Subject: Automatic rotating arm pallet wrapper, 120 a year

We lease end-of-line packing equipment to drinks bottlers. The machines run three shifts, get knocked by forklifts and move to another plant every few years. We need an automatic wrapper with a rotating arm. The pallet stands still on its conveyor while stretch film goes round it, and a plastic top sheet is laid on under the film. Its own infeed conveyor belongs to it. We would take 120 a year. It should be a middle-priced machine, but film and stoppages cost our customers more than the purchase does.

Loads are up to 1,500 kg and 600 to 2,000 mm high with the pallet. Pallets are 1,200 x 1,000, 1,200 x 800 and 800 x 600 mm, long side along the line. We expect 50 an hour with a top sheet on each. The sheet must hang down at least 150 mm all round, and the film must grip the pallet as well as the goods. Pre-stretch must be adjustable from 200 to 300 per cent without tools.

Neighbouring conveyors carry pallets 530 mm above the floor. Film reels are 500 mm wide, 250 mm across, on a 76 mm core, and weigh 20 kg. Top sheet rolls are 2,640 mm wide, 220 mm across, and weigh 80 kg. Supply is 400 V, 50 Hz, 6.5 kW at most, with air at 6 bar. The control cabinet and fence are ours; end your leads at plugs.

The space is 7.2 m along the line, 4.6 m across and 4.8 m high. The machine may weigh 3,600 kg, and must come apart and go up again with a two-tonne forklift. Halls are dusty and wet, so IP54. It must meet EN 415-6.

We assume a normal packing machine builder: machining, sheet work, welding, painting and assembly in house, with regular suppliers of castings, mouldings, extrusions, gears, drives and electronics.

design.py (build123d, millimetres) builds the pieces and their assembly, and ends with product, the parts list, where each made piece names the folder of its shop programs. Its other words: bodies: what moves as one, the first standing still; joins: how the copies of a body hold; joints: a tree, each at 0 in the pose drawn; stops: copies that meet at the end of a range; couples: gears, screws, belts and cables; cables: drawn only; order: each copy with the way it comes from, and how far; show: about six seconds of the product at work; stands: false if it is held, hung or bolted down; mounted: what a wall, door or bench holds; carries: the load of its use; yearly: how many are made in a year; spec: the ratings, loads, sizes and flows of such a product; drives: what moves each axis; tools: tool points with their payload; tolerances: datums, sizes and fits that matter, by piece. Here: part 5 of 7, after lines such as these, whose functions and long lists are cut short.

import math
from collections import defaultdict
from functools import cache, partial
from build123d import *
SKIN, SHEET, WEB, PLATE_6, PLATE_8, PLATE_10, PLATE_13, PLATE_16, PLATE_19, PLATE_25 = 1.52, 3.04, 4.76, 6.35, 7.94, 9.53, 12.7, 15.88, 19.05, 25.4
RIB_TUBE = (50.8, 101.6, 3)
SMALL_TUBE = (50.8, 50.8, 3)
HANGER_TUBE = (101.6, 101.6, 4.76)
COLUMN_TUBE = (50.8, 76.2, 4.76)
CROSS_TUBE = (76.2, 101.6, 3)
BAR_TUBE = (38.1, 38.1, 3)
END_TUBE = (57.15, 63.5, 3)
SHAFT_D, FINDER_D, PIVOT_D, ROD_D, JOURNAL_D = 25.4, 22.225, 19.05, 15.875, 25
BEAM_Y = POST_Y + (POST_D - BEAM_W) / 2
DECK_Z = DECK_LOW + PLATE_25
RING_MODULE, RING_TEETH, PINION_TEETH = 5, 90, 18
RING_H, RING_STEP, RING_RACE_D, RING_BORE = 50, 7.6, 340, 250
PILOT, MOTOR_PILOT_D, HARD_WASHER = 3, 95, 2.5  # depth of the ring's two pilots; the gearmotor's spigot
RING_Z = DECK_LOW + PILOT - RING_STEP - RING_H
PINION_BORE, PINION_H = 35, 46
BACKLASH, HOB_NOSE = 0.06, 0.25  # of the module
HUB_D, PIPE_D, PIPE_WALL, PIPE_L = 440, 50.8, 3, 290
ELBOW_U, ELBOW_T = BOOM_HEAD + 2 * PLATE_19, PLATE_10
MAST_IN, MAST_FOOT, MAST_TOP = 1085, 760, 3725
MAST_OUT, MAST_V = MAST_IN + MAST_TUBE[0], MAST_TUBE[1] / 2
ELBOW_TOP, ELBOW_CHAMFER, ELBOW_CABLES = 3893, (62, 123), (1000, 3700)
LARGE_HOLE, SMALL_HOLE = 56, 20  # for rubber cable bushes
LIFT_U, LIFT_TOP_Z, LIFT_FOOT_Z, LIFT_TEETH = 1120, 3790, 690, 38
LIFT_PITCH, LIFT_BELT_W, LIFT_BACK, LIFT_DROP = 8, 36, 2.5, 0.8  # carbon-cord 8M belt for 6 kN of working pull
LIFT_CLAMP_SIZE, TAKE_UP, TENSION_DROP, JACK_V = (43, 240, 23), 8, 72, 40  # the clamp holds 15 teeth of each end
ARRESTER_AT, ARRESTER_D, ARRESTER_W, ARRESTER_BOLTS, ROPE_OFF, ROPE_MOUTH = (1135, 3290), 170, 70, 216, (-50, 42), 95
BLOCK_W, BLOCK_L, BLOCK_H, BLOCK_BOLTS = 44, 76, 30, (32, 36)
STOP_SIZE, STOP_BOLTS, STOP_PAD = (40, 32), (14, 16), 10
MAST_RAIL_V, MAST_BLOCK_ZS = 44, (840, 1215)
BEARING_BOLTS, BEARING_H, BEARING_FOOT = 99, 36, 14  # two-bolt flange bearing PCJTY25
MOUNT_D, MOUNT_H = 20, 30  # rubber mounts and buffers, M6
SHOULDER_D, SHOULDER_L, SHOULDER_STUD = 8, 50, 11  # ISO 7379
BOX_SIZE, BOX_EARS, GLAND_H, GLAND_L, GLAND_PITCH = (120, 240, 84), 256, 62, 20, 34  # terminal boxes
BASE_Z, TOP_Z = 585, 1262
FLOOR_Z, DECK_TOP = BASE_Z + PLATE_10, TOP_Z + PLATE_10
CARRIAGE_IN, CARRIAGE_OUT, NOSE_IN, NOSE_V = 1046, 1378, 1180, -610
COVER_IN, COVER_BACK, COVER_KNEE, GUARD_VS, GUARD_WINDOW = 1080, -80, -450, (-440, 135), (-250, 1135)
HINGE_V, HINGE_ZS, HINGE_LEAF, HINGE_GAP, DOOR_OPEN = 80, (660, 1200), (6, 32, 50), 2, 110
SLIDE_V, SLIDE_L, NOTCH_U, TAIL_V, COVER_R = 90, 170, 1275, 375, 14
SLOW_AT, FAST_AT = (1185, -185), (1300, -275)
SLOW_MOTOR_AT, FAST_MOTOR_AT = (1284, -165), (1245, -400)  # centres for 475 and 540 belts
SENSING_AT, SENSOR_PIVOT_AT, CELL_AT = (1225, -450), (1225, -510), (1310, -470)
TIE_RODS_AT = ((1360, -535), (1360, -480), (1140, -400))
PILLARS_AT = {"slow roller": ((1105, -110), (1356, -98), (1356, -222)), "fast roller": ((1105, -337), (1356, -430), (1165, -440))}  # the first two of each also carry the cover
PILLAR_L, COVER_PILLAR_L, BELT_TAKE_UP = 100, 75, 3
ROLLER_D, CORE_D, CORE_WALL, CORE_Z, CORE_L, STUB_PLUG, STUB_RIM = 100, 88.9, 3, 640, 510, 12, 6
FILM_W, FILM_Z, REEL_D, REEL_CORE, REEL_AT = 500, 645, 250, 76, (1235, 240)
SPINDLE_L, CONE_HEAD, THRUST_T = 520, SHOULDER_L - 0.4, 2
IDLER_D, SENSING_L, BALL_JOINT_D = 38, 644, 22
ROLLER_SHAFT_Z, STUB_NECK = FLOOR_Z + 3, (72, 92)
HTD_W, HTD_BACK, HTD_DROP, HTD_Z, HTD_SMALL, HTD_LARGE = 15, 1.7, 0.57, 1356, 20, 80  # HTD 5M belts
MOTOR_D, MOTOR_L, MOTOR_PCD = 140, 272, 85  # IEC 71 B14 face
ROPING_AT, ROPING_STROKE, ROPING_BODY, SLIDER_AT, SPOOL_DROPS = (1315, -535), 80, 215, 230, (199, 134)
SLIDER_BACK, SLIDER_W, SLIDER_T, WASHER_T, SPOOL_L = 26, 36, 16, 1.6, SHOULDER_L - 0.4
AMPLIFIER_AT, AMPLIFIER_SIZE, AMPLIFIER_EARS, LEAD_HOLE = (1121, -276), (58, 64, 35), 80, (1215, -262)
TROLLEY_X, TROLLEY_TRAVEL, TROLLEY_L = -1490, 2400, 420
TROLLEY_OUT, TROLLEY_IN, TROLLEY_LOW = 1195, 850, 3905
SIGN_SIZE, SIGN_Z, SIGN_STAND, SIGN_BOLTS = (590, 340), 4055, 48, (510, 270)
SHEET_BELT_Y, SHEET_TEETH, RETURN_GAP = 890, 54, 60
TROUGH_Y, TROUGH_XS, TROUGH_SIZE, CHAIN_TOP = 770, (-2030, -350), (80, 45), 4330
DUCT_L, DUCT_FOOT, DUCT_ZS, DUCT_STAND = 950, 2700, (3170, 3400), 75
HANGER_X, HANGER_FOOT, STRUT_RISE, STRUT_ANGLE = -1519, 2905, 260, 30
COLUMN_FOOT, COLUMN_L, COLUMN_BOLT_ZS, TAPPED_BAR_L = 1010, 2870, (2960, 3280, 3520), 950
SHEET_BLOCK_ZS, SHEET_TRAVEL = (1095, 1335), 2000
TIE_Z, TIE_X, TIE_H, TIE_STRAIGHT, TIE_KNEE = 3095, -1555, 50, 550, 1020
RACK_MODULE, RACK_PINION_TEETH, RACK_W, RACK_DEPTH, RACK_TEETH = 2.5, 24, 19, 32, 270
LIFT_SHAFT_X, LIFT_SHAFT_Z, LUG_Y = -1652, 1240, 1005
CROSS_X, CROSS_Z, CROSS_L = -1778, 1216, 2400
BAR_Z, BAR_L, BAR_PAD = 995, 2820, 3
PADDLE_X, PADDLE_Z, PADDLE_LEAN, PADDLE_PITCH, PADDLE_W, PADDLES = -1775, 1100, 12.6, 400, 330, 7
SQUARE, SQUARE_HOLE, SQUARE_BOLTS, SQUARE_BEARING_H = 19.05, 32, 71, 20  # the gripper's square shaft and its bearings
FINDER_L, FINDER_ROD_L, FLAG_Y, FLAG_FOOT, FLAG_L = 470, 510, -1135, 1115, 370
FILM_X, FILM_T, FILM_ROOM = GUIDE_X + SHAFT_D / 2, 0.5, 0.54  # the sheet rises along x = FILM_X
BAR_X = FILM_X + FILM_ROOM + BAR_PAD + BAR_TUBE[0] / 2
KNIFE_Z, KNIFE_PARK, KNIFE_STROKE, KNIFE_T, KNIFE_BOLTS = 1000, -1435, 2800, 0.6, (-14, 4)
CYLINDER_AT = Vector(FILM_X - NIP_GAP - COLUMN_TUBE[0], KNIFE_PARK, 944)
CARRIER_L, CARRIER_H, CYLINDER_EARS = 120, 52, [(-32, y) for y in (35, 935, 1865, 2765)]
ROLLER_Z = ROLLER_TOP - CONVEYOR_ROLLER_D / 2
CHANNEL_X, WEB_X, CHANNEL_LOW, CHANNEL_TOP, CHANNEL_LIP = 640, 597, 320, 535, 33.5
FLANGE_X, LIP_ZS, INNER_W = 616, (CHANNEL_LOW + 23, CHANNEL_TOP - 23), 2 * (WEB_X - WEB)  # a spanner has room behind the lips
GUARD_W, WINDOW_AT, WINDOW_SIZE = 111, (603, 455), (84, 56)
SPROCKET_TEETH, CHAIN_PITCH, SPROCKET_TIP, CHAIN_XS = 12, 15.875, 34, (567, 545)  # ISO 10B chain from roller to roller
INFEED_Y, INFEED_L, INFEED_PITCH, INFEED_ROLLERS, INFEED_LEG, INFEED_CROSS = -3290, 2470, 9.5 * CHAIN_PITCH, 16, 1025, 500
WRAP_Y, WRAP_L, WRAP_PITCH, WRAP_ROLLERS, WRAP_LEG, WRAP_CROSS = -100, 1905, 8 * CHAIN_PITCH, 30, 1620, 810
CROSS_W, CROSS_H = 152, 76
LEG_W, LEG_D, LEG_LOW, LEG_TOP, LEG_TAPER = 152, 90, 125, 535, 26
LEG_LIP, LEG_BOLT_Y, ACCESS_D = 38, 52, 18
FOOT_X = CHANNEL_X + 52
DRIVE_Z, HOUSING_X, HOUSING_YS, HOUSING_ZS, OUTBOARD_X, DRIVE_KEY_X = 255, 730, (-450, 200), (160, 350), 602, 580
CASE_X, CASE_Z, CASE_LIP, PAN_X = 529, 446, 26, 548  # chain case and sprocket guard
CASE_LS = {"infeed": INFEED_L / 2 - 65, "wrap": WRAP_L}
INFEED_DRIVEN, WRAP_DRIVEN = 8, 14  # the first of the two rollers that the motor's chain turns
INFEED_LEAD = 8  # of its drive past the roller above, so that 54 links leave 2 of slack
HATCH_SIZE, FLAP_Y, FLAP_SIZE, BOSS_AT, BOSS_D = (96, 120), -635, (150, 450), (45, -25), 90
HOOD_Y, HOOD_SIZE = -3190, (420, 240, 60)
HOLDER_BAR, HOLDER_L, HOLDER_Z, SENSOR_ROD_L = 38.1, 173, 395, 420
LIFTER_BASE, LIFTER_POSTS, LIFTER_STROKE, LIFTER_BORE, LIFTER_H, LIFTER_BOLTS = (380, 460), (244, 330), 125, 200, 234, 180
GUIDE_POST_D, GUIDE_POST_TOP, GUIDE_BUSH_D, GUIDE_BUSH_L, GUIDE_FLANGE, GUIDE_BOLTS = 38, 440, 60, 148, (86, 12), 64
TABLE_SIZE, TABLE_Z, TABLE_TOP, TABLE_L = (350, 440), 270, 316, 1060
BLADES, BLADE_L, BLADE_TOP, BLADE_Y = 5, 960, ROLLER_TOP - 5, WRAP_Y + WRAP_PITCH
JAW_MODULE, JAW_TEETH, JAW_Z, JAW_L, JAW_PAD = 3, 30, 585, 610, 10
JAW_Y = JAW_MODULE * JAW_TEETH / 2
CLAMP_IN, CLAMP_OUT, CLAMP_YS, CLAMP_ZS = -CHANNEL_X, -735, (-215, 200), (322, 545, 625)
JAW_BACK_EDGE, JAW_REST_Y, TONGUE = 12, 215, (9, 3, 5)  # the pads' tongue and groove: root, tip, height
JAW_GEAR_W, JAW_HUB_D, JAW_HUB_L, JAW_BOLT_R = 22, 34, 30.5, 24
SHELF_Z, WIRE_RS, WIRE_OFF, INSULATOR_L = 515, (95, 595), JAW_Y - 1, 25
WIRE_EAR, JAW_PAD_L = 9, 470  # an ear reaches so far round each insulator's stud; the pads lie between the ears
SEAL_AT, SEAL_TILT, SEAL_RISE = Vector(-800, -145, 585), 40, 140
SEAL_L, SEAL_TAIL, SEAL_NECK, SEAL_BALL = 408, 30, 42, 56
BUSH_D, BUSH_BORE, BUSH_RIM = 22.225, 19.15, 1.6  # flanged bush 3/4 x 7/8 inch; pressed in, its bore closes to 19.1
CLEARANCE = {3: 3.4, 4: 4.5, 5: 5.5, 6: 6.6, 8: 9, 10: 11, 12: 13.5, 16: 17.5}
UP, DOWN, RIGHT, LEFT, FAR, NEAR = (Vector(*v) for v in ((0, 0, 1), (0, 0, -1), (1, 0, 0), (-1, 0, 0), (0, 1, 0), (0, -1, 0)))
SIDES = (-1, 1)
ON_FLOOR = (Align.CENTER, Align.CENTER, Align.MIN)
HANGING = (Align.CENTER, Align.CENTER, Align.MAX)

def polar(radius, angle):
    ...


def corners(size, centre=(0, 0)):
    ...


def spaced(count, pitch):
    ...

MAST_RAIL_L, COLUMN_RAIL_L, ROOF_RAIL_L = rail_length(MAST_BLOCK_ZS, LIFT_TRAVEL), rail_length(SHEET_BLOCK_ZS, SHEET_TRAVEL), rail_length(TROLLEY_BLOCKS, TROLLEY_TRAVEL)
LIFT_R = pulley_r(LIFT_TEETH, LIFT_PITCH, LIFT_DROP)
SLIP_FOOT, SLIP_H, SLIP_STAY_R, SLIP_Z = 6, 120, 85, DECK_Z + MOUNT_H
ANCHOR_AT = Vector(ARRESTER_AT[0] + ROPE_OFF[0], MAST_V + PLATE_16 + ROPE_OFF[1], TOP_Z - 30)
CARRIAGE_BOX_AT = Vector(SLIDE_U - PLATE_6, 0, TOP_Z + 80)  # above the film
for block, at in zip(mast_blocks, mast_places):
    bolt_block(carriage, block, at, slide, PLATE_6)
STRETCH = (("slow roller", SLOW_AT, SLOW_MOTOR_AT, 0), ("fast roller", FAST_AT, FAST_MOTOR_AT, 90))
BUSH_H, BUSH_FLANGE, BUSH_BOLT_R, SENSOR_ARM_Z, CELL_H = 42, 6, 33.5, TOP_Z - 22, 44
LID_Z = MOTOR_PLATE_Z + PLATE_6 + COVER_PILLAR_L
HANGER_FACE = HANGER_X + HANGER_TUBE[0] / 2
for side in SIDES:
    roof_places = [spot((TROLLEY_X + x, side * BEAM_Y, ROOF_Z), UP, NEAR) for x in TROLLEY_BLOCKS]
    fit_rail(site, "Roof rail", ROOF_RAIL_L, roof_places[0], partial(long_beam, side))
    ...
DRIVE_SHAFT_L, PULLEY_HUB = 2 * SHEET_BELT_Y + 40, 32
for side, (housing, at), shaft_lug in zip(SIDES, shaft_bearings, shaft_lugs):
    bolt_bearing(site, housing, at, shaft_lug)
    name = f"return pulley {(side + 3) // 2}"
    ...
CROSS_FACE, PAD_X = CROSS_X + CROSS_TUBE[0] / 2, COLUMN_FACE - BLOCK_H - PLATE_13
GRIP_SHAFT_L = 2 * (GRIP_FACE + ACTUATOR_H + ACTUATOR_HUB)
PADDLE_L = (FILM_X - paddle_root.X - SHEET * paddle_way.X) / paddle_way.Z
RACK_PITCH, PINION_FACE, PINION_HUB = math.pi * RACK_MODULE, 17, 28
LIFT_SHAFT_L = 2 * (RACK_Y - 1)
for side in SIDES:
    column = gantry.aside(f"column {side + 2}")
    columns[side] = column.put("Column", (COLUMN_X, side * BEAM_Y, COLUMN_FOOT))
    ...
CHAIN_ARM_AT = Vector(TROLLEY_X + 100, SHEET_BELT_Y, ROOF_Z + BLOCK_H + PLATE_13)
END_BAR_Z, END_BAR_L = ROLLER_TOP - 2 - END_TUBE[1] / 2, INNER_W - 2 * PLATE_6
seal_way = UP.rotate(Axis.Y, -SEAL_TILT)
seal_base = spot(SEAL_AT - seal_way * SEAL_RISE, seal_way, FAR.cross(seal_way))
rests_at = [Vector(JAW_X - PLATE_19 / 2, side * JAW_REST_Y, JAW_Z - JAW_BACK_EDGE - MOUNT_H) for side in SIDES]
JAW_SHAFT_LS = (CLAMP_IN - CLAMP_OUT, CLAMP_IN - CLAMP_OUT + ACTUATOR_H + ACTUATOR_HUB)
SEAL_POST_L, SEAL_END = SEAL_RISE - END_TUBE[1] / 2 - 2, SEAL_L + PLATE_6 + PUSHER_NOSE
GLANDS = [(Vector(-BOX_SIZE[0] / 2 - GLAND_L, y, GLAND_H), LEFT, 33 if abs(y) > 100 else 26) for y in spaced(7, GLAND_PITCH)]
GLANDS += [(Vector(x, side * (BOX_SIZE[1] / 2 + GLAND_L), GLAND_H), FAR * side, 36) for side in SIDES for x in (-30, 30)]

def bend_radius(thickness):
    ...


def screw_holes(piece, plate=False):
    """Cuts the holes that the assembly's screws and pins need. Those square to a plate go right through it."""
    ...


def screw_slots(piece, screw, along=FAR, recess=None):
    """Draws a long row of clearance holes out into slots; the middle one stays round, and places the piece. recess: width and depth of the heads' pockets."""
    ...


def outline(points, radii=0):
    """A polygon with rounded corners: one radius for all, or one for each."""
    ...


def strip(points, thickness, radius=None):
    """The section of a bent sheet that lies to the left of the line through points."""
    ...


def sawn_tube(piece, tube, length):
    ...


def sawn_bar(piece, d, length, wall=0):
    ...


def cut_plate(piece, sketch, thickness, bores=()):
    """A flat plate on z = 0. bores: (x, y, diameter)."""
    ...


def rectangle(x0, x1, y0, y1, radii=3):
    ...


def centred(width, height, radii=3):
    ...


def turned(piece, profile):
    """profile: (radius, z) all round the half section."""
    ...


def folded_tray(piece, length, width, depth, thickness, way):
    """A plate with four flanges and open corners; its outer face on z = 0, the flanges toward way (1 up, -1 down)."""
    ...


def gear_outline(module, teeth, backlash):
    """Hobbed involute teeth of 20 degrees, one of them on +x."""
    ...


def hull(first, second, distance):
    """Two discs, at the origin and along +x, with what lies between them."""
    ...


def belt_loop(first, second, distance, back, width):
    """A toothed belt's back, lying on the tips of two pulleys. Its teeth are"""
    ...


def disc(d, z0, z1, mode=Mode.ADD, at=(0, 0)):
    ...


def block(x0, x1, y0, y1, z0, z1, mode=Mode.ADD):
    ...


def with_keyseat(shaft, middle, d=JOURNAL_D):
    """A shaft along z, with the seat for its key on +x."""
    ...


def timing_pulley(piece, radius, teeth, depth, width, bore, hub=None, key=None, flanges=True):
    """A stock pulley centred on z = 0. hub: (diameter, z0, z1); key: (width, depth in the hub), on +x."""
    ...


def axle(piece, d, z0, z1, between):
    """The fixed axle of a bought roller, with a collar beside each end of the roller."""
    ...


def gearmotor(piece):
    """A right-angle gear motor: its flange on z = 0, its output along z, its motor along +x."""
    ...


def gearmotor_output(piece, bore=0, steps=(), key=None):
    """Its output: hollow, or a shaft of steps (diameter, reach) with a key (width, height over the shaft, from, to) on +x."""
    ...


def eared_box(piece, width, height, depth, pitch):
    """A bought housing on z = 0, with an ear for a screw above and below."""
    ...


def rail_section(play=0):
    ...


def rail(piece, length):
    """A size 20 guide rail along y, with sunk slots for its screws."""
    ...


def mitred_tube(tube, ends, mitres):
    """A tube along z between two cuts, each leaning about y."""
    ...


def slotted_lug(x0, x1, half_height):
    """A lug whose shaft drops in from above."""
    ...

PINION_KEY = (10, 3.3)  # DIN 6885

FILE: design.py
ELBOW_EDGE = [(MAST_OUT, ELBOW_TOP - ELBOW_CHAMFER[1]), (MAST_OUT - ELBOW_CHAMFER[0], ELBOW_TOP)]


def elbow_cheek(piece, bores=()):
    points = [(ELBOW_U, 3655), (MAST_IN - 8, 3655), (MAST_IN - 8, 3430), (1110, 3430), (1172, 3470), (1172, 3645), (MAST_OUT, MAST_TOP), *ELBOW_EDGE, (ELBOW_U, ELBOW_TOP)]
    sketch = outline([(u - LIFT_U, z - LIFT_TOP_Z) for u, z in points], [0, 110, 5, 10, 10, 10, 0, 4, 4, 0])
    return cut_plate(piece, sketch, ELBOW_T, [(0, 0, 38), *bores])


def make_bearing_cheek():
    return elbow_cheek("Bearing cheek")


def make_motor_cheek():
    return elbow_cheek("Motor cheek", [(ELBOW_CABLES[0] - LIFT_U, ELBOW_CABLES[1] - LIFT_TOP_Z, LARGE_HOLE)])


def make_foot_cheek():
    with BuildSketch() as sketch:
        add(outline([(-25, -TENSION_DROP), (25, -TENSION_DROP), (100, 70), (100, 170), (-25, 170)], [4, 4, 10, 5, 5]))
        SlotCenterToCenter(2 * TAKE_UP, CLEARANCE[10], rotation=90, mode=Mode.SUBTRACT)
    return cut_plate("Foot cheek", sketch.sketch, PLATE_8)


def make_tension_bar():
    return cut_plate("Tension bar", centred(40, 2 * MAST_V, 2), PLATE_13)


def make_arrester_pad():
    return cut_plate("Arrester pad", centred(60, ARRESTER_BOLTS + 44, 8), PLATE_16)


def make_sensor_pad():
    return cut_plate("Sensor pad", centred(30, 96), PLATE_8)


def make_end_stop():
    """Ends the travel on a rail"""
    return cut_plate("End stop", centred(*STOP_SIZE, 2), PLATE_19)


def make_stop_pad():
    return cut_plate("Stop pad", centred(STOP_SIZE[0] - 4, 14), STOP_PAD)


def make_elbow_cover():
    points = [(ELBOW_U + 2, ELBOW_TOP), *ELBOW_EDGE[::-1], (MAST_OUT, MAST_TOP + 2)]
    with BuildPart() as part:
        extrude(strip([(u - LIFT_U, z - LIFT_TOP_Z) for u, z in points], SKIN), amount=MAST_V + ELBOW_T + 3, both=True)
        screw_holes("Elbow cover")
    return part.part


# ---------------------------------------------------------------- pieces of the carriage; the plates' origin is on the mast's notch


def from_notch(points):
    return [(u - NOTCH_U, v, *more) for u, v, *more in points]


COVER_CORNERS = [(NOSE_IN, NOSE_V), (CARRIAGE_OUT, NOSE_V), (CARRIAGE_OUT, COVER_BACK), (COVER_IN, COVER_BACK), (COVER_IN, COVER_KNEE)]
COVER_SEAMS = [((NOSE_IN + COVER_IN) / 2, (NOSE_V + COVER_KNEE) / 2), (1200, COVER_BACK)]


def make_carriage_base():
    notch = SLIDE_V - 2
    points = [*COVER_CORNERS[:2], (CARRIAGE_OUT, TAIL_V), (1130, TAIL_V), (CARRIAGE_IN, 200), (CARRIAGE_IN, notch), (NOTCH_U, notch), (NOTCH_U, -notch), (CARRIAGE_IN, -notch), (CARRIAGE_IN, -400)]
    return cut_plate("Carriage base", outline(from_notch(points), [15, 15, 100, 60, 60, 2, 8, 8, 2, 30]), PLATE_10, from_notch([(*SENSING_AT, BALL_JOINT_D)]))


def make_carriage_slide():
    """A channel round the mast, with a window at the lower stop"""
    outer = SLIDE_V + PLATE_6
    with BuildPart() as part:
        extrude(strip([(SLIDE_L, outer), (-PLATE_6, outer), (-PLATE_6, -outer), (SLIDE_L, -outer)], PLATE_6), amount=TOP_Z - FLOOR_Z, dir=UP)
        extrude(Plane.YZ * rectangle(-68, 68, 60, MAST_BLOCK_ZS[0] - FLOOR_Z - 32, 8), amount=20, both=True, mode=Mode.SUBTRACT)
        screw_holes("Carriage slide")
    return part.part


def make_slide_lug():
    return cut_plate("Slide lug", centred(70, 32), PLATE_13)


def make_anchor_lug():
    """Takes the arrester's rope"""
    return cut_plate("Anchor lug", rectangle(-20, 20, SLIDE_V + PLATE_6 - ANCHOR_AT.Y, 20, [0, 0, 15, 15]), PLATE_19)


def make_box_bracket():
    """Stands on the slide's web"""
    half = [(75, TOP_Z - CARRIAGE_BOX_AT.Z), (BOX_EARS / 2 + 14, -20), (BOX_EARS / 2 + 14, 20), (75, 55)]
    return cut_plate("Box bracket", outline(half + [(-x, y) for x, y in half[::-1]], [0, 10, 10, 10, 10, 10, 10, 0]), WEB)


def make_carriage_top():
    points = [*COVER_CORNERS[:2], (CARRIAGE_OUT, GUARD_VS[1]), (1335, GUARD_VS[1]), (NOTCH_U, 105), (NOTCH_U, COVER_BACK), *COVER_CORNERS[3:]]
    return cut_plate("Carriage top", outline(from_notch(points), [15, 15, 4, 8, 8, 5, 15, 15]), PLATE_10, from_notch([(*SLOW_AT, 40), (*FAST_AT, 40), (*SENSOR_PIVOT_AT, 30)]))


def slotted_motor_plate(piece, points, name, roller_at, motor_at):
    """Its slots lie along the belt."""
    along = math.degrees(math.atan2(motor_at[1] - roller_at[1], motor_at[0] - roller_at[0]))
    with BuildSketch() as sketch:
        add(outline(from_notch(points), 12))
        with Locations(*from_notch(PILLARS_AT[name])):
            SlotCenterToCenter(2 * BELT_TAKE_UP, CLEARANCE[8], rotation=along, mode=Mode.SUBTRACT)
    return cut_plate(piece, sketch.sketch, PLATE_6, from_notch([(*motor_at, 70.2)]))


def make_slow_motor_plate():
    return slotted_motor_plate("Slow motor plate", [(1090, -238), (1372, -238), (1372, COVER_BACK - 4), (1090, COVER_BACK - 4)], *STRETCH[0][:3])


def make_fast_motor_plate():
    return slotted_motor_plate("Fast motor plate", [(1090, -352), (1150, -465), (1372, -465), (1372, -318), (1090, -318)], *STRETCH[1][:3])


def make_pulley_washer():
    """Holds a motor's pulley against its shaft's shoulder"""
    with BuildSketch() as sketch:
        Circle(11)
    return cut_plate("Pulley washer", sketch.sketch, WEB)


def make_cover_lid():
    """Its openings pass over the motors with their terminal boxes."""
    with BuildSketch() as sketch:
        add(outline(from_notch(COVER_CORNERS), COVER_R + SKIN))
        for u, v in from_notch([SLOW_MOTOR_AT, FAST_MOTOR_AT]):
            with Locations((u, v)):
                Circle(MOTOR_D / 2 + 3, mode=Mode.SUBTRACT)
            with Locations((u - 70, v)):
                RectangleRounded(110, 86, 6, mode=Mode.SUBTRACT)
    return cut_plate("Cover lid", sketch.sketch, SKIN, from_notch([(*LEAD_HOLE, SMALL_HOLE)]))


def skirt(points):
    with BuildPart() as part:
        extrude(strip(from_notch(points), SKIN, COVER_R), amount=LID_Z - DECK_TOP, dir=UP)
    return part.part


def make_outer_skirt():
    return skirt([COVER_SEAMS[0], *COVER_CORNERS[:3], COVER_SEAMS[1]])


def make_inner_skirt():
    return skirt([COVER_SEAMS[1], *COVER_CORNERS[3:], COVER_SEAMS[0]])


def make_carriage_guard():
    """Its front edge is turned in, and a notch leaves the fast roller's cone free."""
    front, back = GUARD_VS[0], HINGE_V - HINGE_GAP
    high, window = DECK_TOP - BASE_Z, GUARD_WINDOW[1] - BASE_Z
    with BuildPart() as part:
        extrude(Plane.XZ * strip([(front + SKIN, -30), (front + SKIN, 0), (back, 0)], SKIN), amount=high, dir=FAR)
        block(front - 1, GUARD_WINDOW[0], window, high, -31, 5, Mode.SUBTRACT)
        block(front - 1, front + 8, 0, 14, -31, 5, Mode.SUBTRACT)
        screw_holes("Carriage guard")
    return part.part


def make_door_post():
    return cut_plate("Door post", rectangle(HINGE_V + HINGE_GAP, GUARD_VS[1], 0, DECK_TOP - BASE_Z, 2), SHEET)


def make_roller_core():
    return sawn_bar("Roller core", CORE_D, CORE_L, CORE_WALL)


PLUG_R, STUB_BORE = CORE_D / 2 - CORE_WALL - 0.1, SHAFT_D / 2 + 0.02
STUB_HEAD = [(STUB_BORE, 0.5 - STUB_PLUG), (STUB_BORE + 0.5, -STUB_PLUG), (PLUG_R - 1, -STUB_PLUG), (PLUG_R, 1 - STUB_PLUG), (PLUG_R, 0), (CORE_D / 2 - 0.5, 0), (CORE_D / 2 - 0.5, STUB_RIM)]


def stub_end(radius, end):
    return [(radius, end - 0.5), (radius - 0.5, end), (STUB_BORE + 0.5, end), (STUB_BORE, end - 0.5)]


LOWER_STUB = [*STUB_HEAD, (17, STUB_RIM), *stub_end(17, CORE_Z - FLOOR_Z - BEARING_H)]
UPPER_STUB = [*STUB_HEAD, (20, STUB_NECK[0]), *stub_end(20, STUB_NECK[1])]
ROLLER_SHAFT_L, ROLLER_KEY_Z = HTD_Z + 10 - ROLLER_SHAFT_Z, HTD_Z - 11 - ROLLER_SHAFT_Z


def make_lower_stub():
    return turned("Lower stub", LOWER_STUB)


def make_upper_stub():
    return turned("Upper stub", UPPER_STUB)


def make_roller_shaft():
    return with_keyseat(sawn_bar("Roller shaft", SHAFT_D, ROLLER_SHAFT_L), ROLLER_KEY_Z, SHAFT_D)


def make_tie_rod():
    return sawn_bar("Tie rod", ROD_D, TOP_Z - FLOOR_Z)

SLIDER_GUIDE = TIE_RODS_AT[0][0] - ROPING_AT[0]


def make_roping_slider():
    """Rides on the front tie rod."""
    with BuildPart() as part:
        extrude(rectangle(-SLIDER_BACK, SLIDER_GUIDE + 16, -SLIDER_W / 2, SLIDER_W / 2, [2, 14, 14, 2]), amount=SLIDER_T, dir=UP)
        disc(16, 0, SLIDER_T, Mode.SUBTRACT, (SLIDER_GUIDE, 0))
        screw_holes("Roping slider", plate=True)
    return part.part


def make_roping_strap():
    """With a hole for the lower unit's spool, and one for the upper's."""
    return cut_plate("Roping strap", rectangle(-SLIDER_W / 2 - 1, SLIDER_W / 2 + 1, -SPOOL_DROPS[0] - 16, 10, 8), PLATE_8)


SHOULDER_BORE = SHOULDER_D / 2 + 0.1
SPOOL = [(SHOULDER_BORE, 0), (11, 0), (11, SPOOL_L - 10), (18, SPOOL_L - 4), (18, SPOOL_L), (SHOULDER_BORE, SPOOL_L)]


def make_roping_spool():
    """Runs free on its shoulder screw."""
    return turned("Roping spool", SPOOL)


SENSOR_BUSH = [(18.5, 0), (40, 0), (40, BUSH_FLANGE), (27, BUSH_FLANGE), (27, BUSH_H - 0.5), (26.5, BUSH_H), (21.5, BUSH_H), (20.99, BUSH_H - 0.5), (20.99, 4), (18.5, 4)]  # N7 seats for 6004
BEARING_SPACER = [(18.5, 0), (20.9, 0), (20.9, BUSH_H - 28), (18.5, BUSH_H - 28)]
PIVOT_SEAT, PIVOT_END = (DECK_TOP + z - SENSOR_ARM_Z for z in (4, CELL_H + PLATE_13 + 6))
SENSOR_PIVOT = [(0, 0), (9.5, 0), (10, 0.5), (10, PLATE_10), (12, PLATE_10), (12, PIVOT_SEAT), (9.99, PIVOT_SEAT), (9.99, PIVOT_END - 0.5), (9.5, PIVOT_END), (0, PIVOT_END)]  # g6 for 6004


def make_sensor_bush():
    return turned("Sensor bush", SENSOR_BUSH)


def make_bearing_spacer():
    return turned("Bearing spacer", BEARING_SPACER)


def make_sensor_pivot():
    return turned("Sensor pivot", SENSOR_PIVOT)


def link_outline(first, second, to):
    return hull(first, second, to.length).rotate(Axis.Z, math.degrees(math.atan2(to.Y, to.X)))


def make_sensor_arm():
    return cut_plate("Sensor arm", link_outline(21, 18, Vector(SENSING_AT) - Vector(SENSOR_PIVOT_AT)), PLATE_10, [(0, 0, 20.3)])


def make_sensor_lever():
    return cut_plate("Sensor lever", link_outline(20, 11, Vector(CELL_AT) - Vector(SENSOR_PIVOT_AT)), PLATE_13, [(0, 0, 20)])


def make_reel_spindle():
    return sawn_bar("Reel spindle", SHAFT_D, SPINDLE_L)


CONE_BORE, CONE_FOOT, CONE_R = SHAFT_D / 2 + 0.15, FLOOR_Z + THRUST_T - FILM_Z, REEL_CORE / 2 - 0.2  # takes the reel's 76 core
LOWER_CONE = [(CONE_BORE, CONE_FOOT), (25, CONE_FOOT), (25, -26), (50, -10), (50, 0), (CONE_R, 0), (CONE_R, 25), (30, 50), (CONE_BORE, 50)]
UPPER_CONE = [(SHOULDER_BORE, 0), (34, 0), (CONE_R, 4), (CONE_R, 24), (20, CONE_HEAD), (SHOULDER_BORE, CONE_HEAD)]


def make_lower_cone():
    return turned("Lower cone", LOWER_CONE)


def make_upper_cone():
    return turned("Upper cone", UPPER_CONE)


# ---------------------------------------------------------------- pieces of the top sheet unit


def make_trolley_back():
    return cut_plate("Trolley back", centred(SIGN_SIZE[0] - 30, SIGN_SIZE[1] - 24, 10), PLATE_10, [(x, 0, 120) for x in (-170, 0, 170)])


def make_trolley_top():
    half, out, tip = TROLLEY_L / 2, TROLLEY_OUT - BEAM_Y, TROLLEY_IN - BEAM_Y
    return cut_plate("Trolley top", outline([(half, out), (-half, out), (-half, -60), (-130, tip), (130, tip), (half, -60)], [0, 0, 10, 10, 10, 10]), PLATE_13)


def make_trolley_bottom():
    return cut_plate("Trolley bottom", rectangle(-TROLLEY_L / 2, TROLLEY_L / 2, -70, TROLLEY_OUT - BEAM_Y, [10, 10, 0, 0]), PLATE_13)


def make_trolley_rib():
    return cut_plate("Trolley rib", outline([(0, 0), (140, 0), (140, 20), (30, 65), (0, 65)], [0, 0, 5, 5, 0]), PLATE_10)


def make_cover_stud():
    return sawn_bar("Cover stud", ROD_D, SIGN_STAND)


def make_duct_stud():
    return sawn_bar("Duct stud", ROD_D, DUCT_STAND)


def make_trolley_cover():
    return folded_tray("Trolley cover", *SIGN_SIZE, SIGN_STAND + 6, SKIN, 1)


def make_hanger():
    return sawn_tube("Hanger", HANGER_TUBE, TROLLEY_LOW - HANGER_FOOT)


STRUT_ENDS, STRUT_MITRES = (0, STRUT_RISE / math.cos(math.radians(STRUT_ANGLE))), (STRUT_ANGLE - 90, STRUT_ANGLE)


def make_hanger_strut():
    return mitred_tube(SMALL_TUBE, STRUT_ENDS, STRUT_MITRES)


def make_column():
    return sawn_tube("Column", COLUMN_TUBE, COLUMN_L)


def make_tapped_bar():
    """Lies inside the column, welded at its mouth, and takes the hanger's screws"""
    return cut_plate("Tapped bar", centred(38, TAPPED_BAR_L), PLATE_13)


def make_cross_tie():
    """Cranked away from the carriage's sweep."""
    half = [(0, BEAM_Y + 45), (0, TIE_KNEE), (TIE_X - HANGER_FACE - SHEET, TIE_STRAIGHT)]
    with BuildPart() as part:
        extrude(strip(half + [(x, -y) for x, y in half[::-1]], PLATE_6), amount=TIE_H / 2, both=True)
        screw_holes("Cross tie")
    return part.part


def make_tie_plate():
    return cut_plate("Tie plate", centred(80, 120, 5), SHEET)


def make_traverse_shaft():
    return sawn_bar("Traverse shaft", SHAFT_D, DRIVE_SHAFT_L)


def make_climbing_shaft():
    return sawn_bar("Climbing shaft", SHAFT_D, LIFT_SHAFT_L)


def hub_gear_profile(module, teeth, face, hub_d, hub_l, bore):
    tip, end = module * (teeth + 2) / 2, face + hub_l
    return [(bore / 2, 0.5), (bore / 2 + 0.5, 0), (tip - 1, 0), (tip, 1), (tip, face - 1), (tip - 1, face), (hub_d / 2, face), (hub_d / 2, end - 0.5), (hub_d / 2 - 0.5, end), (bore / 2 + 0.5, end), (bore / 2, end - 0.5)]


def hub_gear(piece, profile, module, teeth):
    with BuildPart() as part:
        add(turned(piece, profile))
        extrude(gear_outline(module, teeth, BACKLASH * module), amount=100, both=True, mode=Mode.INTERSECT)
    return part.part


RACK_PINION = hub_gear_profile(RACK_MODULE, RACK_PINION_TEETH, PINION_FACE, 42, PINION_HUB, SHAFT_D + 0.04)
JAW_GEAR = hub_gear_profile(JAW_MODULE, JAW_TEETH, JAW_GEAR_W, JAW_HUB_D, JAW_HUB_L, PIVOT_D + 0.04)


def make_rack_pinion():
    return hub_gear("Rack pinion", RACK_PINION, RACK_MODULE, RACK_PINION_TEETH)


def make_cross_beam():
    return sawn_tube("Cross beam", CROSS_TUBE, CROSS_L)


def make_pad_spacer():
    return sawn_tube("Pad spacer", SMALL_TUBE, PAD_X - CROSS_FACE)


def make_slide_pad():
    return cut_plate("Slide pad", centred(64, SHEET_BLOCK_ZS[1] - SHEET_BLOCK_ZS[0] + BLOCK_L - 6, 6), PLATE_13)


def make_lift_bearing_lug():
    return cut_plate("Lift bearing lug", slotted_lug(CROSS_FACE - LIFT_SHAFT_X, 68, 48), PLATE_10)


def make_lift_motor_lug():
    return cut_plate("Lift motor lug", slotted_lug(CROSS_FACE - LIFT_SHAFT_X, 81, 48), PLATE_10)


def make_finder_arm():
    return cut_plate("Finder arm", outline([(-44, -56), (44, -56), (80, -20), (FINDER_L, -20), (FINDER_L, 66), (-44, 66)], 5), PLATE_13)


def make_finder_rod():
    return sawn_bar("Finder rod", FINDER_D, FINDER_ROD_L)


def make_flag_rod():
    return sawn_bar("Flag rod", PIVOT_D, FLAG_L)


def make_chain_bracket():
    """Closes the cross beam's far end, and carries the box at which the hanging chain ends."""
    points = [(-44, -56), (330, -56), (330, 50), (260, 50), (260, 280), (180, 280), (180, 66), (-44, 66)]
    return cut_plate("Chain bracket", outline(points, [5, 20, 5, 10, 20, 20, 10, 5]), PLATE_6)


BAR_SEAT = [(BAR_X - PADDLE_X + side * (BAR_TUBE[0] / 2 - 3), BAR_Z + BAR_TUBE[1] / 2 - PADDLE_Z) for side in SIDES]


def make_gripper_hanger():
    top = CROSS_Z - CROSS_TUBE[1] / 2 - PADDLE_Z
    return cut_plate("Gripper hanger", outline([*BAR_SEAT, (28, top), (-33, top), (-33, -50)], [0, 0, 0, 0, 15]), PLATE_13, [(0, 0, SQUARE_HOLE)])


def make_gripper_lug():
    return cut_plate("Gripper lug", outline([*BAR_SEAT, (52, 50), (-50, 50), (-50, -50)], [0, 0, 8, 8, 8]), PLATE_13, [(0, 0, SQUARE_HOLE)])


def make_gripper_bar():
    return sawn_tube("Gripper bar", BAR_TUBE, BAR_L)


def make_gripper_pad():
    return cut_plate("Gripper pad", centred(PADDLE_W - 40, 34), BAR_PAD)


def make_gripper_shaft():
    """Bright square bar: the paddles lie on one flat, and the actuators drive all four."""
    with BuildPart() as part:
        Box(SQUARE, SQUARE, GRIP_SHAFT_L, align=ON_FLOOR)
        screw_holes("Gripper shaft")
    return part.part


def make_paddle():
    half = PADDLE_W / 2
    return cut_plate("Paddle", outline([(-half, -PADDLE_L), (half, -PADDLE_L), (half - 45, 14), (45 - half, 14)], 4), SHEET)


def make_cable_duct():
    return sawn_tube("Cable duct", SMALL_TUBE, DUCT_L)


def make_chain_arm():
    rise = CHAIN_TOP - CHAIN_ARM_AT.Z
    with BuildPart() as part:
        extrude(strip([(TROUGH_Y - SHEET_BELT_Y - 35, rise), (-20, rise), (-20, 0), (70, 0)], WEB), amount=25, both=True)
        screw_holes("Chain arm")
    return part.part


def make_chain_trough():
    half, high = TROUGH_SIZE[0] / 2, TROUGH_SIZE[1]
    with BuildPart() as part:
        extrude(strip([(-half, high), (-half, 0), (half, 0), (half, high)], SKIN), amount=TROUGH_XS[1] - TROUGH_XS[0], dir=UP)
        screw_holes("Chain trough")
    return part.part


def make_knife_arm():
    """Reaches from the carrier over the cutter beam."""
    rise = KNIFE_Z - SHEET - CYLINDER_AT.Z
    with BuildPart() as part:
        extrude(Plane.XZ * strip([(-18, CARRIER_H), (rise, CARRIER_H), (rise, CYLINDER_AT.X - FILM_X + 12)], SHEET), amount=25, both=True)
        screw_holes("Knife arm")
    return part.part


def make_knife_guard():
    """Covers the parked knife"""
    with BuildPart() as part:
        extrude(strip([(0, -62), (0, 12), (130, 12)], SKIN), amount=30, both=True)
        screw_holes("Knife guard")
    return part.part


# ---------------------------------------------------------------- pieces of the conveyors


def conveyor_channel(piece, length, window=False):
    """A lipped channel, open to the outside."""
    high, deep = CHANNEL_TOP - CHANNEL_LOW, WEB_X - WEB - CHANNEL_X
    with BuildPart() as part:
        extrude(strip([(0, high - CHANNEL_LIP), (0, high), (deep, high), (deep, 0), (0, 0), (0, CHANNEL_LIP)], WEB), amount=length / 2, both=True)
        if window:
            extrude(Plane.ZY * Pos(-WINDOW_AT[0], WINDOW_AT[1] - CHANNEL_LOW) * centred(*WINDOW_SIZE), amount=60, both=True, mode=Mode.SUBTRACT)
        screw_holes(piece)
    return part.part


def make_infeed_channel():
    with BuildPart() as part:
        add(conveyor_channel("Infeed channel", INFEED_L, window=True))
        screw_slots("Infeed channel", 8, UP)  # for the cable tray
    return part.part


def make_channel_cap():
    return cut_plate("Channel cap", rectangle(WEB_X - WEB - CHANNEL_X + 1, -1, 1, CHANNEL_TOP - CHANNEL_LOW - 1, 9), SHEET)


def conveyor_guard(piece, length):
    """Covers the chains and the rollers' ends."""
    with BuildPart() as part:
        add(cut_plate(piece, rectangle(-GUARD_W, -1, 1 - length / 2, length / 2 - 1), SKIN))
        screw_slots(piece, 5)
    return part.part


def make_infeed_guard():
    return conveyor_guard("Infeed guard", INFEED_L)


def make_wrap_guard():
    return conveyor_guard("Wrap guard", WRAP_L)


def make_wrap_channel_a():
    return conveyor_channel("Wrap channel A", WRAP_L)


def make_wrap_channel_b():
    return conveyor_channel("Wrap channel B", WRAP_L)


def chain_case(piece, length, middle, roller_ys, drive_y):
    """Runs along -z. Its upright is combed for the rollers' hubs, and its floor is open for the drive chain."""
    inner, top = CASE_X - INNER_W / 2, CHANNEL_TOP - 2 - CASE_Z
    with BuildPart() as part:
        extrude(strip([(0, -CASE_LIP), (0, 0), (inner + SKIN, 0), (inner + SKIN, top)], SKIN), amount=length / 2 - 1, both=True)
        with BuildSketch(Plane.ZY.offset(-inner)):
            with Locations(*[(middle - y, ROLLER_Z - CASE_Z + top) for y in roller_ys]):
                SlotCenterToCenter(2 * top, 48, rotation=90)
        extrude(amount=2 * SKIN, both=True, mode=Mode.SUBTRACT)
        x, z = CHAIN_XS[0] - INNER_W / 2, middle - drive_y
        extrude(Plane.XZ * rectangle(x - 11, x + 11, z - 175, z + 55, 5), amount=2 * SKIN, both=True, mode=Mode.SUBTRACT)
        screw_holes(piece)
        screw_slots(piece, 5, UP)
    return part.part


def infeed_chain_case(piece, end):
    ys = spaced(INFEED_ROLLERS, INFEED_PITCH)
    return chain_case(piece, CASE_LS["infeed"], end * CASE_LS["infeed"] / 2, ys, ys[INFEED_DRIVEN] + INFEED_LEAD)


def make_infeed_chain_case_a():
    return infeed_chain_case("Infeed chain case A", -1)


def make_infeed_chain_case_b():
    return infeed_chain_case("Infeed chain case B", 1)


def wrap_chain_case(piece, end):
    ys = spaced(WRAP_ROLLERS, WRAP_PITCH)
    return chain_case(piece, WRAP_L, end * WRAP_L / 2, ys, ys[WRAP_DRIVEN])


def make_wrap_chain_case_a():
    return wrap_chain_case("Wrap chain case A", -1)


def make_wrap_chain_case_b():
    return wrap_chain_case("Wrap chain case B", 1)


def make_cross_member():
    return folded_tray("Cross member", 2 * CHANNEL_X, CROSS_W, CROSS_H, WEB, -1)


def make_leg():
    """A lipped channel, screwed on by its lips through holes in its web. It tapers below the cross member."""
    half, heel, knee = LEG_W / 2, bend_radius(WEB) + WEB + 1, CHANNEL_LOW - CROSS_H - LEG_LOW
    with BuildPart() as part:
        extrude(strip([(0, LEG_LIP - half), (0, -half), (LEG_D, -half), (LEG_D, half), (0, half), (0, half - LEG_LIP)], WEB), amount=LEG_TOP - LEG_LOW, dir=UP)
        extrude(Plane.XZ * outline([(0, 0), (LEG_TAPER, 0), (heel, knee), (0, knee)]), amount=LEG_W, both=True, mode=Mode.SUBTRACT)
        screw_holes("Leg")
    return part.part


def make_leg_cap():
    return cut_plate("Leg cap", rectangle(1, LEG_D - 1.5, 1.5 - LEG_W / 2, LEG_W / 2 - 1.5, 9), SHEET)


def make_leg_pad():
    offset, half = FOOT_X - CHANNEL_X, LEG_W / 2 - WEB - 0.2
    return cut_plate("Leg pad", rectangle(LEG_TAPER + 2 - offset, LEG_D - WEB - offset, -half, half, 7), PLATE_19)


def make_end_bar():
    return sawn_tube("End bar", END_TUBE, END_BAR_L)


def make_bar_plate():
    return cut_plate("Bar plate", centred(*END_TUBE[:2], 6), PLATE_6)


def make_drive_housing():
    reach = CHANNEL_X + 2 - HOUSING_X
    with BuildPart() as part:
        section = strip([(reach, HOUSING_YS[0]), (0, HOUSING_YS[0]), (0, HOUSING_YS[1]), (reach, HOUSING_YS[1])], PLATE_8)
        extrude(Plane.XY.offset(HOUSING_ZS[0] - DRIVE_Z) * section, amount=HOUSING_ZS[1] - HOUSING_ZS[0], dir=UP)
        with Locations(Plane.YZ):
            Cylinder(20, 20, mode=Mode.SUBTRACT)
        screw_holes("Drive housing")
    return part.part


def make_housing_lid():
    return cut_plate("Housing lid", rectangle(WEB_X - HOUSING_X, -PLATE_8, HOUSING_YS[0] + PLATE_8 + 0.2, HOUSING_YS[1] - PLATE_8 - 0.2, 11), PLATE_6)


def make_bearing_hanger():
    """Carries the bearing that takes the chain's pull off the gear motor's shaft"""
    return cut_plate("Bearing hanger", rectangle(-66, 66, -38, CHANNEL_LOW - PLATE_6 - DRIVE_Z, [12, 12, 0, 0]), PLATE_10, [(0, 0, 30)])


def make_sprocket_guard():
    """The drive housing's inner wall, from its floor up to the chain case"""
    reach, (near, far) = CHANNEL_X + 1 - PAN_X, HOUSING_YS
    step, high = CHANNEL_LOW - 1 - HOUSING_ZS[0], CASE_Z - 2 - HOUSING_ZS[0]
    with BuildPart() as part:
        extrude(strip([(reach, far), (0, far), (0, near), (reach, near)], SKIN), amount=high, dir=UP)
        block(INNER_W / 2 - 5 - PAN_X, reach, near, far, step, high, Mode.SUBTRACT)
    return part.part


def make_guard_floor():
    return cut_plate("Guard floor", rectangle(-2, HOUSING_X + 4 - PAN_X, HOUSING_YS[0] - 4, HOUSING_YS[1] + 4, 5), SKIN)


def make_lifter_cheek():
    """Carries the pallet lifter's valve."""
    return cut_plate("Lifter cheek", outline([(-165, 125), (-165, -130), (20, -130), (165, 10), (165, 125)], [8, 50, 120, 40, 8]), PLATE_10, [(*BOSS_AT, 42)])


def make_cheek_cover():
    with BuildSketch() as sketch:
        Circle(BOSS_D / 2)
    return cut_plate("Cheek cover", sketch.sketch, PLATE_6)


def make_drive_flap():
    """A roof over the drive's housing."""
    with BuildPart() as part:
        extrude(strip([(FLAP_SIZE[0], 0), (0, 0), (0, -CHANNEL_LIP)], SKIN), amount=FLAP_SIZE[1] / 2, both=True)
        screw_holes("Drive flap")
    return part.part


def make_hatch():
    return cut_plate("Hatch", centred(*HATCH_SIZE, 6), SKIN)


def make_window_cover():
    return cut_plate("Window cover", centred(WINDOW_SIZE[0] + 44, WINDOW_SIZE[1] + 14), SKIN)


def make_lifter_base():
    """Drilled for four M12 anchors."""
    return cut_plate("Lifter base", centred(*LIFTER_BASE, 12), PLATE_13, [(x, y, 14) for x, y in corners((330, 120))])


def make_table_plate():
    return cut_plate("Table plate", centred(*TABLE_SIZE), PLATE_16, [(x, y, GUIDE_BUSH_D + 0.4) for x, y in corners(LIFTER_POSTS)])


def make_table_tube():
    return sawn_tube("Table tube", RIB_TUBE, TABLE_L)


def make_lifter_blade():
    """An arch that stands on the table's two tubes."""
    foot, tip, top = TABLE_SIZE[0] / 2, BLADE_L / 2, BLADE_TOP - TABLE_TOP
    half = [(110, top - 60), (foot, 0), (foot + RIB_TUBE[0], 0), (tip, top - 35), (tip, top)]
    radii = [30, 0, 0, 10, 6]
    return cut_plate("Lifter blade", outline(half + [(-x, y) for x, y in half[::-1]], radii + radii[::-1]), PLATE_6, [(side * 245, top - 90, 110) for side in SIDES])


HOOD_LINE = [(0, HOOD_SIZE[0] / 2 + 32), (0, HOOD_SIZE[0] / 2), (HOOD_SIZE[2], HOOD_SIZE[0] / 2 - HOOD_SIZE[2])]


def make_hood():
    with BuildPart() as part:
        extrude(strip(HOOD_LINE + [(x, -y) for x, y in HOOD_LINE[::-1]], SKIN), amount=HOOD_SIZE[1], dir=UP)
        screw_holes("Hood")
    return part.part


def make_hood_lid():
    half = [(x + SKIN, y + 1) for x, y in HOOD_LINE[1:]]
    return cut_plate("Hood lid", outline(half + [(x, -y) for x, y in half[::-1]]), SKIN)


ROD_BORE = 16
HOLDER_BORES = [(Vector(HOLDER_BAR / 2, 0, HOLDER_L - 20), RIGHT, ROD_BORE, HOLDER_BAR)]
CROSS_BORES = [(Vector(HOLDER_BAR / 2, 0, 20), RIGHT, ROD_BORE, HOLDER_BAR), (Vector(0, HOLDER_BAR / 2, 44), FAR, ROD_BORE, HOLDER_BAR)]


def rod_block(piece, length, bores):
    """Square bar with cross holes for the sensor rods. bores: (mouth, way out, diameter, depth)."""
    with BuildPart() as part:
        Box(HOLDER_BAR, HOLDER_BAR, length, align=ON_FLOOR)
        for mouth, way, d, depth in bores:
            with Locations(Plane(mouth, z_dir=way)):
                Cylinder(d / 2, depth, align=HANGING, mode=Mode.SUBTRACT)
        screw_holes(piece)
    return part.part


def make_rod_holder():
    return rod_block("Rod holder", HOLDER_L, HOLDER_BORES)


def make_cross_clamp():
    return rod_block("Cross clamp", 64, CROSS_BORES)


def make_sensor_rod():
    return sawn_bar("Sensor rod", ROD_D, SENSOR_ROD_L)


# ---------------------------------------------------------------- pieces of the film clamp


JAW_BUSHES = [(side * JAW_Y, 0, BUSH_D) for side in SIDES]


def make_clamp_back():
    """Its shoulders are low, so that the wire's insulators pass over them."""
    low, shoulder, top = (z - JAW_Z for z in CLAMP_ZS)
    near, far, half = CLAMP_YS[0] - 40, CLAMP_YS[1] + 40, JAW_Y + 35
    points = [(near, low), (far, low), (far, shoulder), (half, shoulder), (half, top), (-half, top), (-half, shoulder), (near, shoulder)]
    return cut_plate("Clamp back", outline(points, 10), PLATE_10, JAW_BUSHES)


def make_clamp_front():
    return cut_plate("Clamp front", rectangle(-80, 100, SHELF_Z - JAW_Z, 52, [0, 0, 10, 10]), PLATE_10, JAW_BUSHES)


def make_clamp_shelf():
    return cut_plate("Clamp shelf", rectangle(CLAMP_OUT - CLAMP_IN, 0, -86, 106, [5, 0, 0, 5]), PLATE_10)


def make_seal_bracket():
    """Holds the seal arm's actuator at its tilt."""
    apex = (CLAMP_IN - PLATE_10 - seal_base.position.X) / seal_way.Z
    down = polar(80, -90 - SEAL_TILT)
    with BuildPart() as part:
        extrude(Plane.XZ * strip([(apex + down[0], down[1]), (apex, 0), (-52, 0)], PLATE_6), amount=50, both=True)
        screw_holes("Seal bracket")
    return part.part


JAW_FACE = JAW_Y - JAW_PAD


def jaw_plate(piece, edge, radii):
    """edge: the corners on the pad's side, from the tip toward the pivot."""
    back = [(-JAW_FACE, JAW_FACE), (-JAW_FACE, -JAW_FACE), (JAW_FACE + 15, -JAW_FACE), (120, -JAW_BACK_EDGE), (JAW_L, -JAW_BACK_EDGE)]
    return cut_plate(piece, outline(back + edge, [JAW_FACE - 1, JAW_FACE - 1, 20, 20, 25, *radii]), PLATE_19, [(0, 0, 19.5)])


def make_clamp_jaw():
    return jaw_plate("Clamp jaw", [(JAW_L, JAW_FACE)], [3])


def make_wire_jaw():
    """Its two ears carry the hot wire's insulators."""
    (inner, outer), top = WIRE_RS, WIRE_OFF + WIRE_EAR
    outer_ear = [(JAW_L, top), (outer - WIRE_EAR, top), (outer - WIRE_EAR, JAW_FACE)]
    inner_ear = [(inner + WIRE_EAR, JAW_FACE), (inner + WIRE_EAR, top), (inner - WIRE_EAR, top), (inner - WIRE_EAR, JAW_FACE)]
    return jaw_plate("Wire jaw", outer_ear + inner_ear, [8, 8, 5, 5, 8, 8, 5])


def make_rest_lug():
    """Carries the buffer on which an open jaw lies."""
    return cut_plate("Rest lug", rectangle(-14, CLAMP_IN - PLATE_10 - rests_at[0].X, -15, 15, [12, 0, 0, 12]), PLATE_10)


def make_jaw_gear():
    return hub_gear("Jaw gear", JAW_GEAR, JAW_MODULE, JAW_TEETH)


def make_jaw_pin():
    return sawn_bar("Jaw pin", PIVOT_D, JAW_SHAFT_LS[0])


def make_jaw_shaft():
    return sawn_bar("Jaw shaft", PIVOT_D, JAW_SHAFT_LS[1])


def make_seal_arm():
    return sawn_tube("Seal arm", END_TUBE, SEAL_TAIL + SEAL_L)


def make_seal_post():
    return sawn_bar("Seal post", PIVOT_D, SEAL_POST_L)


def make_seal_plate():
    return cut_plate("Seal plate", centred(*END_TUBE[:2], 6), PLATE_6, [(0, 0, 14)])


# ---------------------------------------------------------------- bought units, drawn by their outsides


RACE_RIDGE = [(0, 22), (6, 28), (0, 34)]


def make_slewing_ring_inner():
    race = RING_RACE_D / 2 - 0.05
    return turned("Slewing ring inner", [(RING_BORE / 2, RING_STEP), (race, RING_STEP), *[(race + r, z) for r, z in RACE_RIDGE], (race, RING_STEP + RING_H), (RING_BORE / 2, RING_STEP + RING_H)])


def make_slewing_ring_gear():
    race = RING_RACE_D / 2 + 0.05
    with BuildPart() as part:
        extrude(gear_outline(RING_MODULE, RING_TEETH, BACKLASH * RING_MODULE), amount=RING_H, dir=UP)
        with BuildSketch(Plane.XZ):
            Polygon((0, 0), (race, 0), *[(race + r, z) for r, z in RACE_RIDGE], (race, RING_H), (0, RING_H), align=None)
        revolve(axis=Axis.Z, mode=Mode.SUBTRACT)
        screw_holes("Slewing ring gear")
    return part.part


def make_arm_gearmotor():
    with BuildPart() as part:
        add(gearmotor("Arm gearmotor"))
        add(Pos(0, 0, -3.5) * sawn_bar("Spigot", MOTOR_PILOT_D - 0.03, 3.5, 9))
    return part.part


def make_arm_gearmotor_output():
    seat = DECK_Z - RING_Z - 6 - PINION_H
    return gearmotor_output("Arm gearmotor output", steps=((45, seat), (PINION_BORE - 0.03, seat + PINION_H - 1)), key=(PINION_KEY[0], 3, seat + 3, seat + PINION_H - 4))


def make_slip_ring():
    return turned("Slip ring", [(45, 0), (SLIP_STAY_R + 10, 0), (SLIP_STAY_R + 10, SLIP_FOOT), (70, SLIP_FOOT), (70, SLIP_H), (45, SLIP_H)])


def make_slip_ring_rotor():
    bore = PIPE_D / 2 + 0.15
    return turned("Slip ring rotor", [(bore, 2), (44.9, 2), (44.9, SLIP_H), (PIPE_D / 2 + 12, SLIP_H), (PIPE_D / 2 + 12, SLIP_H + 20), (bore, SLIP_H + 20)])


def rubber_mount(piece):
    return turned(piece, [(0, -8), (3, -8), (3, 0), (MOUNT_D / 2, 0), (MOUNT_D / 2, MOUNT_H), (0, MOUNT_H)])


def make_rubber_stay():
    return rubber_mount("Rubber stay")


def make_rubber_buffer():
    return rubber_mount("Rubber buffer")


def make_home_sensor():
    return eared_box("Home sensor", 40, 40, 67, 56)


def make_limit_sensor():
    return eared_box("Limit sensor", 26, 36, 14, 52)


def make_photocell():
    return eared_box("Photocell", 20, 36, 45, 52)


def make_terminal_box():
    """With its lid's seam and screws, and its glands."""
    width, length, depth = BOX_SIZE
    with BuildPart() as part:
        extrude(centred(width, length, 8), amount=depth - 2)
        extrude(centred(width - 2, length - 2, 7), amount=depth)
        extrude(centred(24, BOX_EARS + 12, 4), amount=4)
        for at in corners((width - 20, length - 20)):
            disc(8, depth - 2, depth, Mode.SUBTRACT, at)
        for mouth, way, d in GLANDS:
            with Locations(Plane(mouth, z_dir=way)):
                Cylinder(d / 2, GLAND_L + 8, align=HANGING)
        screw_holes("Terminal box")
    return part.part


def make_bus_module():
    return eared_box("Bus module", 50, 100, 36, 116)


def make_mast_rail():
    return rail("Mast rail", MAST_RAIL_L)


def make_column_rail():
    return rail("Column rail", COLUMN_RAIL_L)


def make_roof_rail():
    return rail("Roof rail", ROOF_RAIL_L)


def guide_block(piece):
    with BuildPart() as part:
        block(-BLOCK_W / 2, BLOCK_W / 2, -BLOCK_L / 2, BLOCK_L / 2, 4, BLOCK_H)
        extrude(rail_section(0.04), amount=BLOCK_L, both=True, mode=Mode.SUBTRACT)
        screw_holes(piece)
    return part.part


def make_guide_block():
    return guide_block("Guide block")


def make_sliding_block():
    return guide_block("Sliding block")


def make_floating_block():
    return guide_block("Floating block")


def make_earth_lug():
    with BuildPart() as part:
        add(cut_plate("Earth lug", rectangle(-5, 5, -5, 14, 2), 1))
        block(-3, 3, 10, 22, 0, 6)
    return part.part


def make_lift_gearmotor():
    return gearmotor("Lift gearmotor")


def make_lift_gearmotor_output():
    middle = MAST_V + ELBOW_T
    return gearmotor_output("Lift gearmotor output", steps=((JOURNAL_D, 2 * middle + BEARING_H),), key=(8, 3, middle - 22, middle + 18))


def make_lift_pulley():
    return timing_pulley("Lift pulley", LIFT_R, LIFT_TEETH, 3.4, LIFT_BELT_W, JOURNAL_D, (50, 0, 42), (8, 3.3))


def make_lift_idler_axle():
    return axle("Lift idler axle", 20, -MAST_V, MAST_V, (-LIFT_BELT_W / 2 - 2.5, LIFT_BELT_W / 2 + 2.5))


def make_lift_idler():
    return timing_pulley("Lift idler", LIFT_R, LIFT_TEETH, 3.4, LIFT_BELT_W, 20.1)

def make_lift_belt():
    return belt_loop(LIFT_R, LIFT_R, LIFT_TOP_Z - LIFT_FOOT_Z, LIFT_BACK, LIFT_BELT_W)
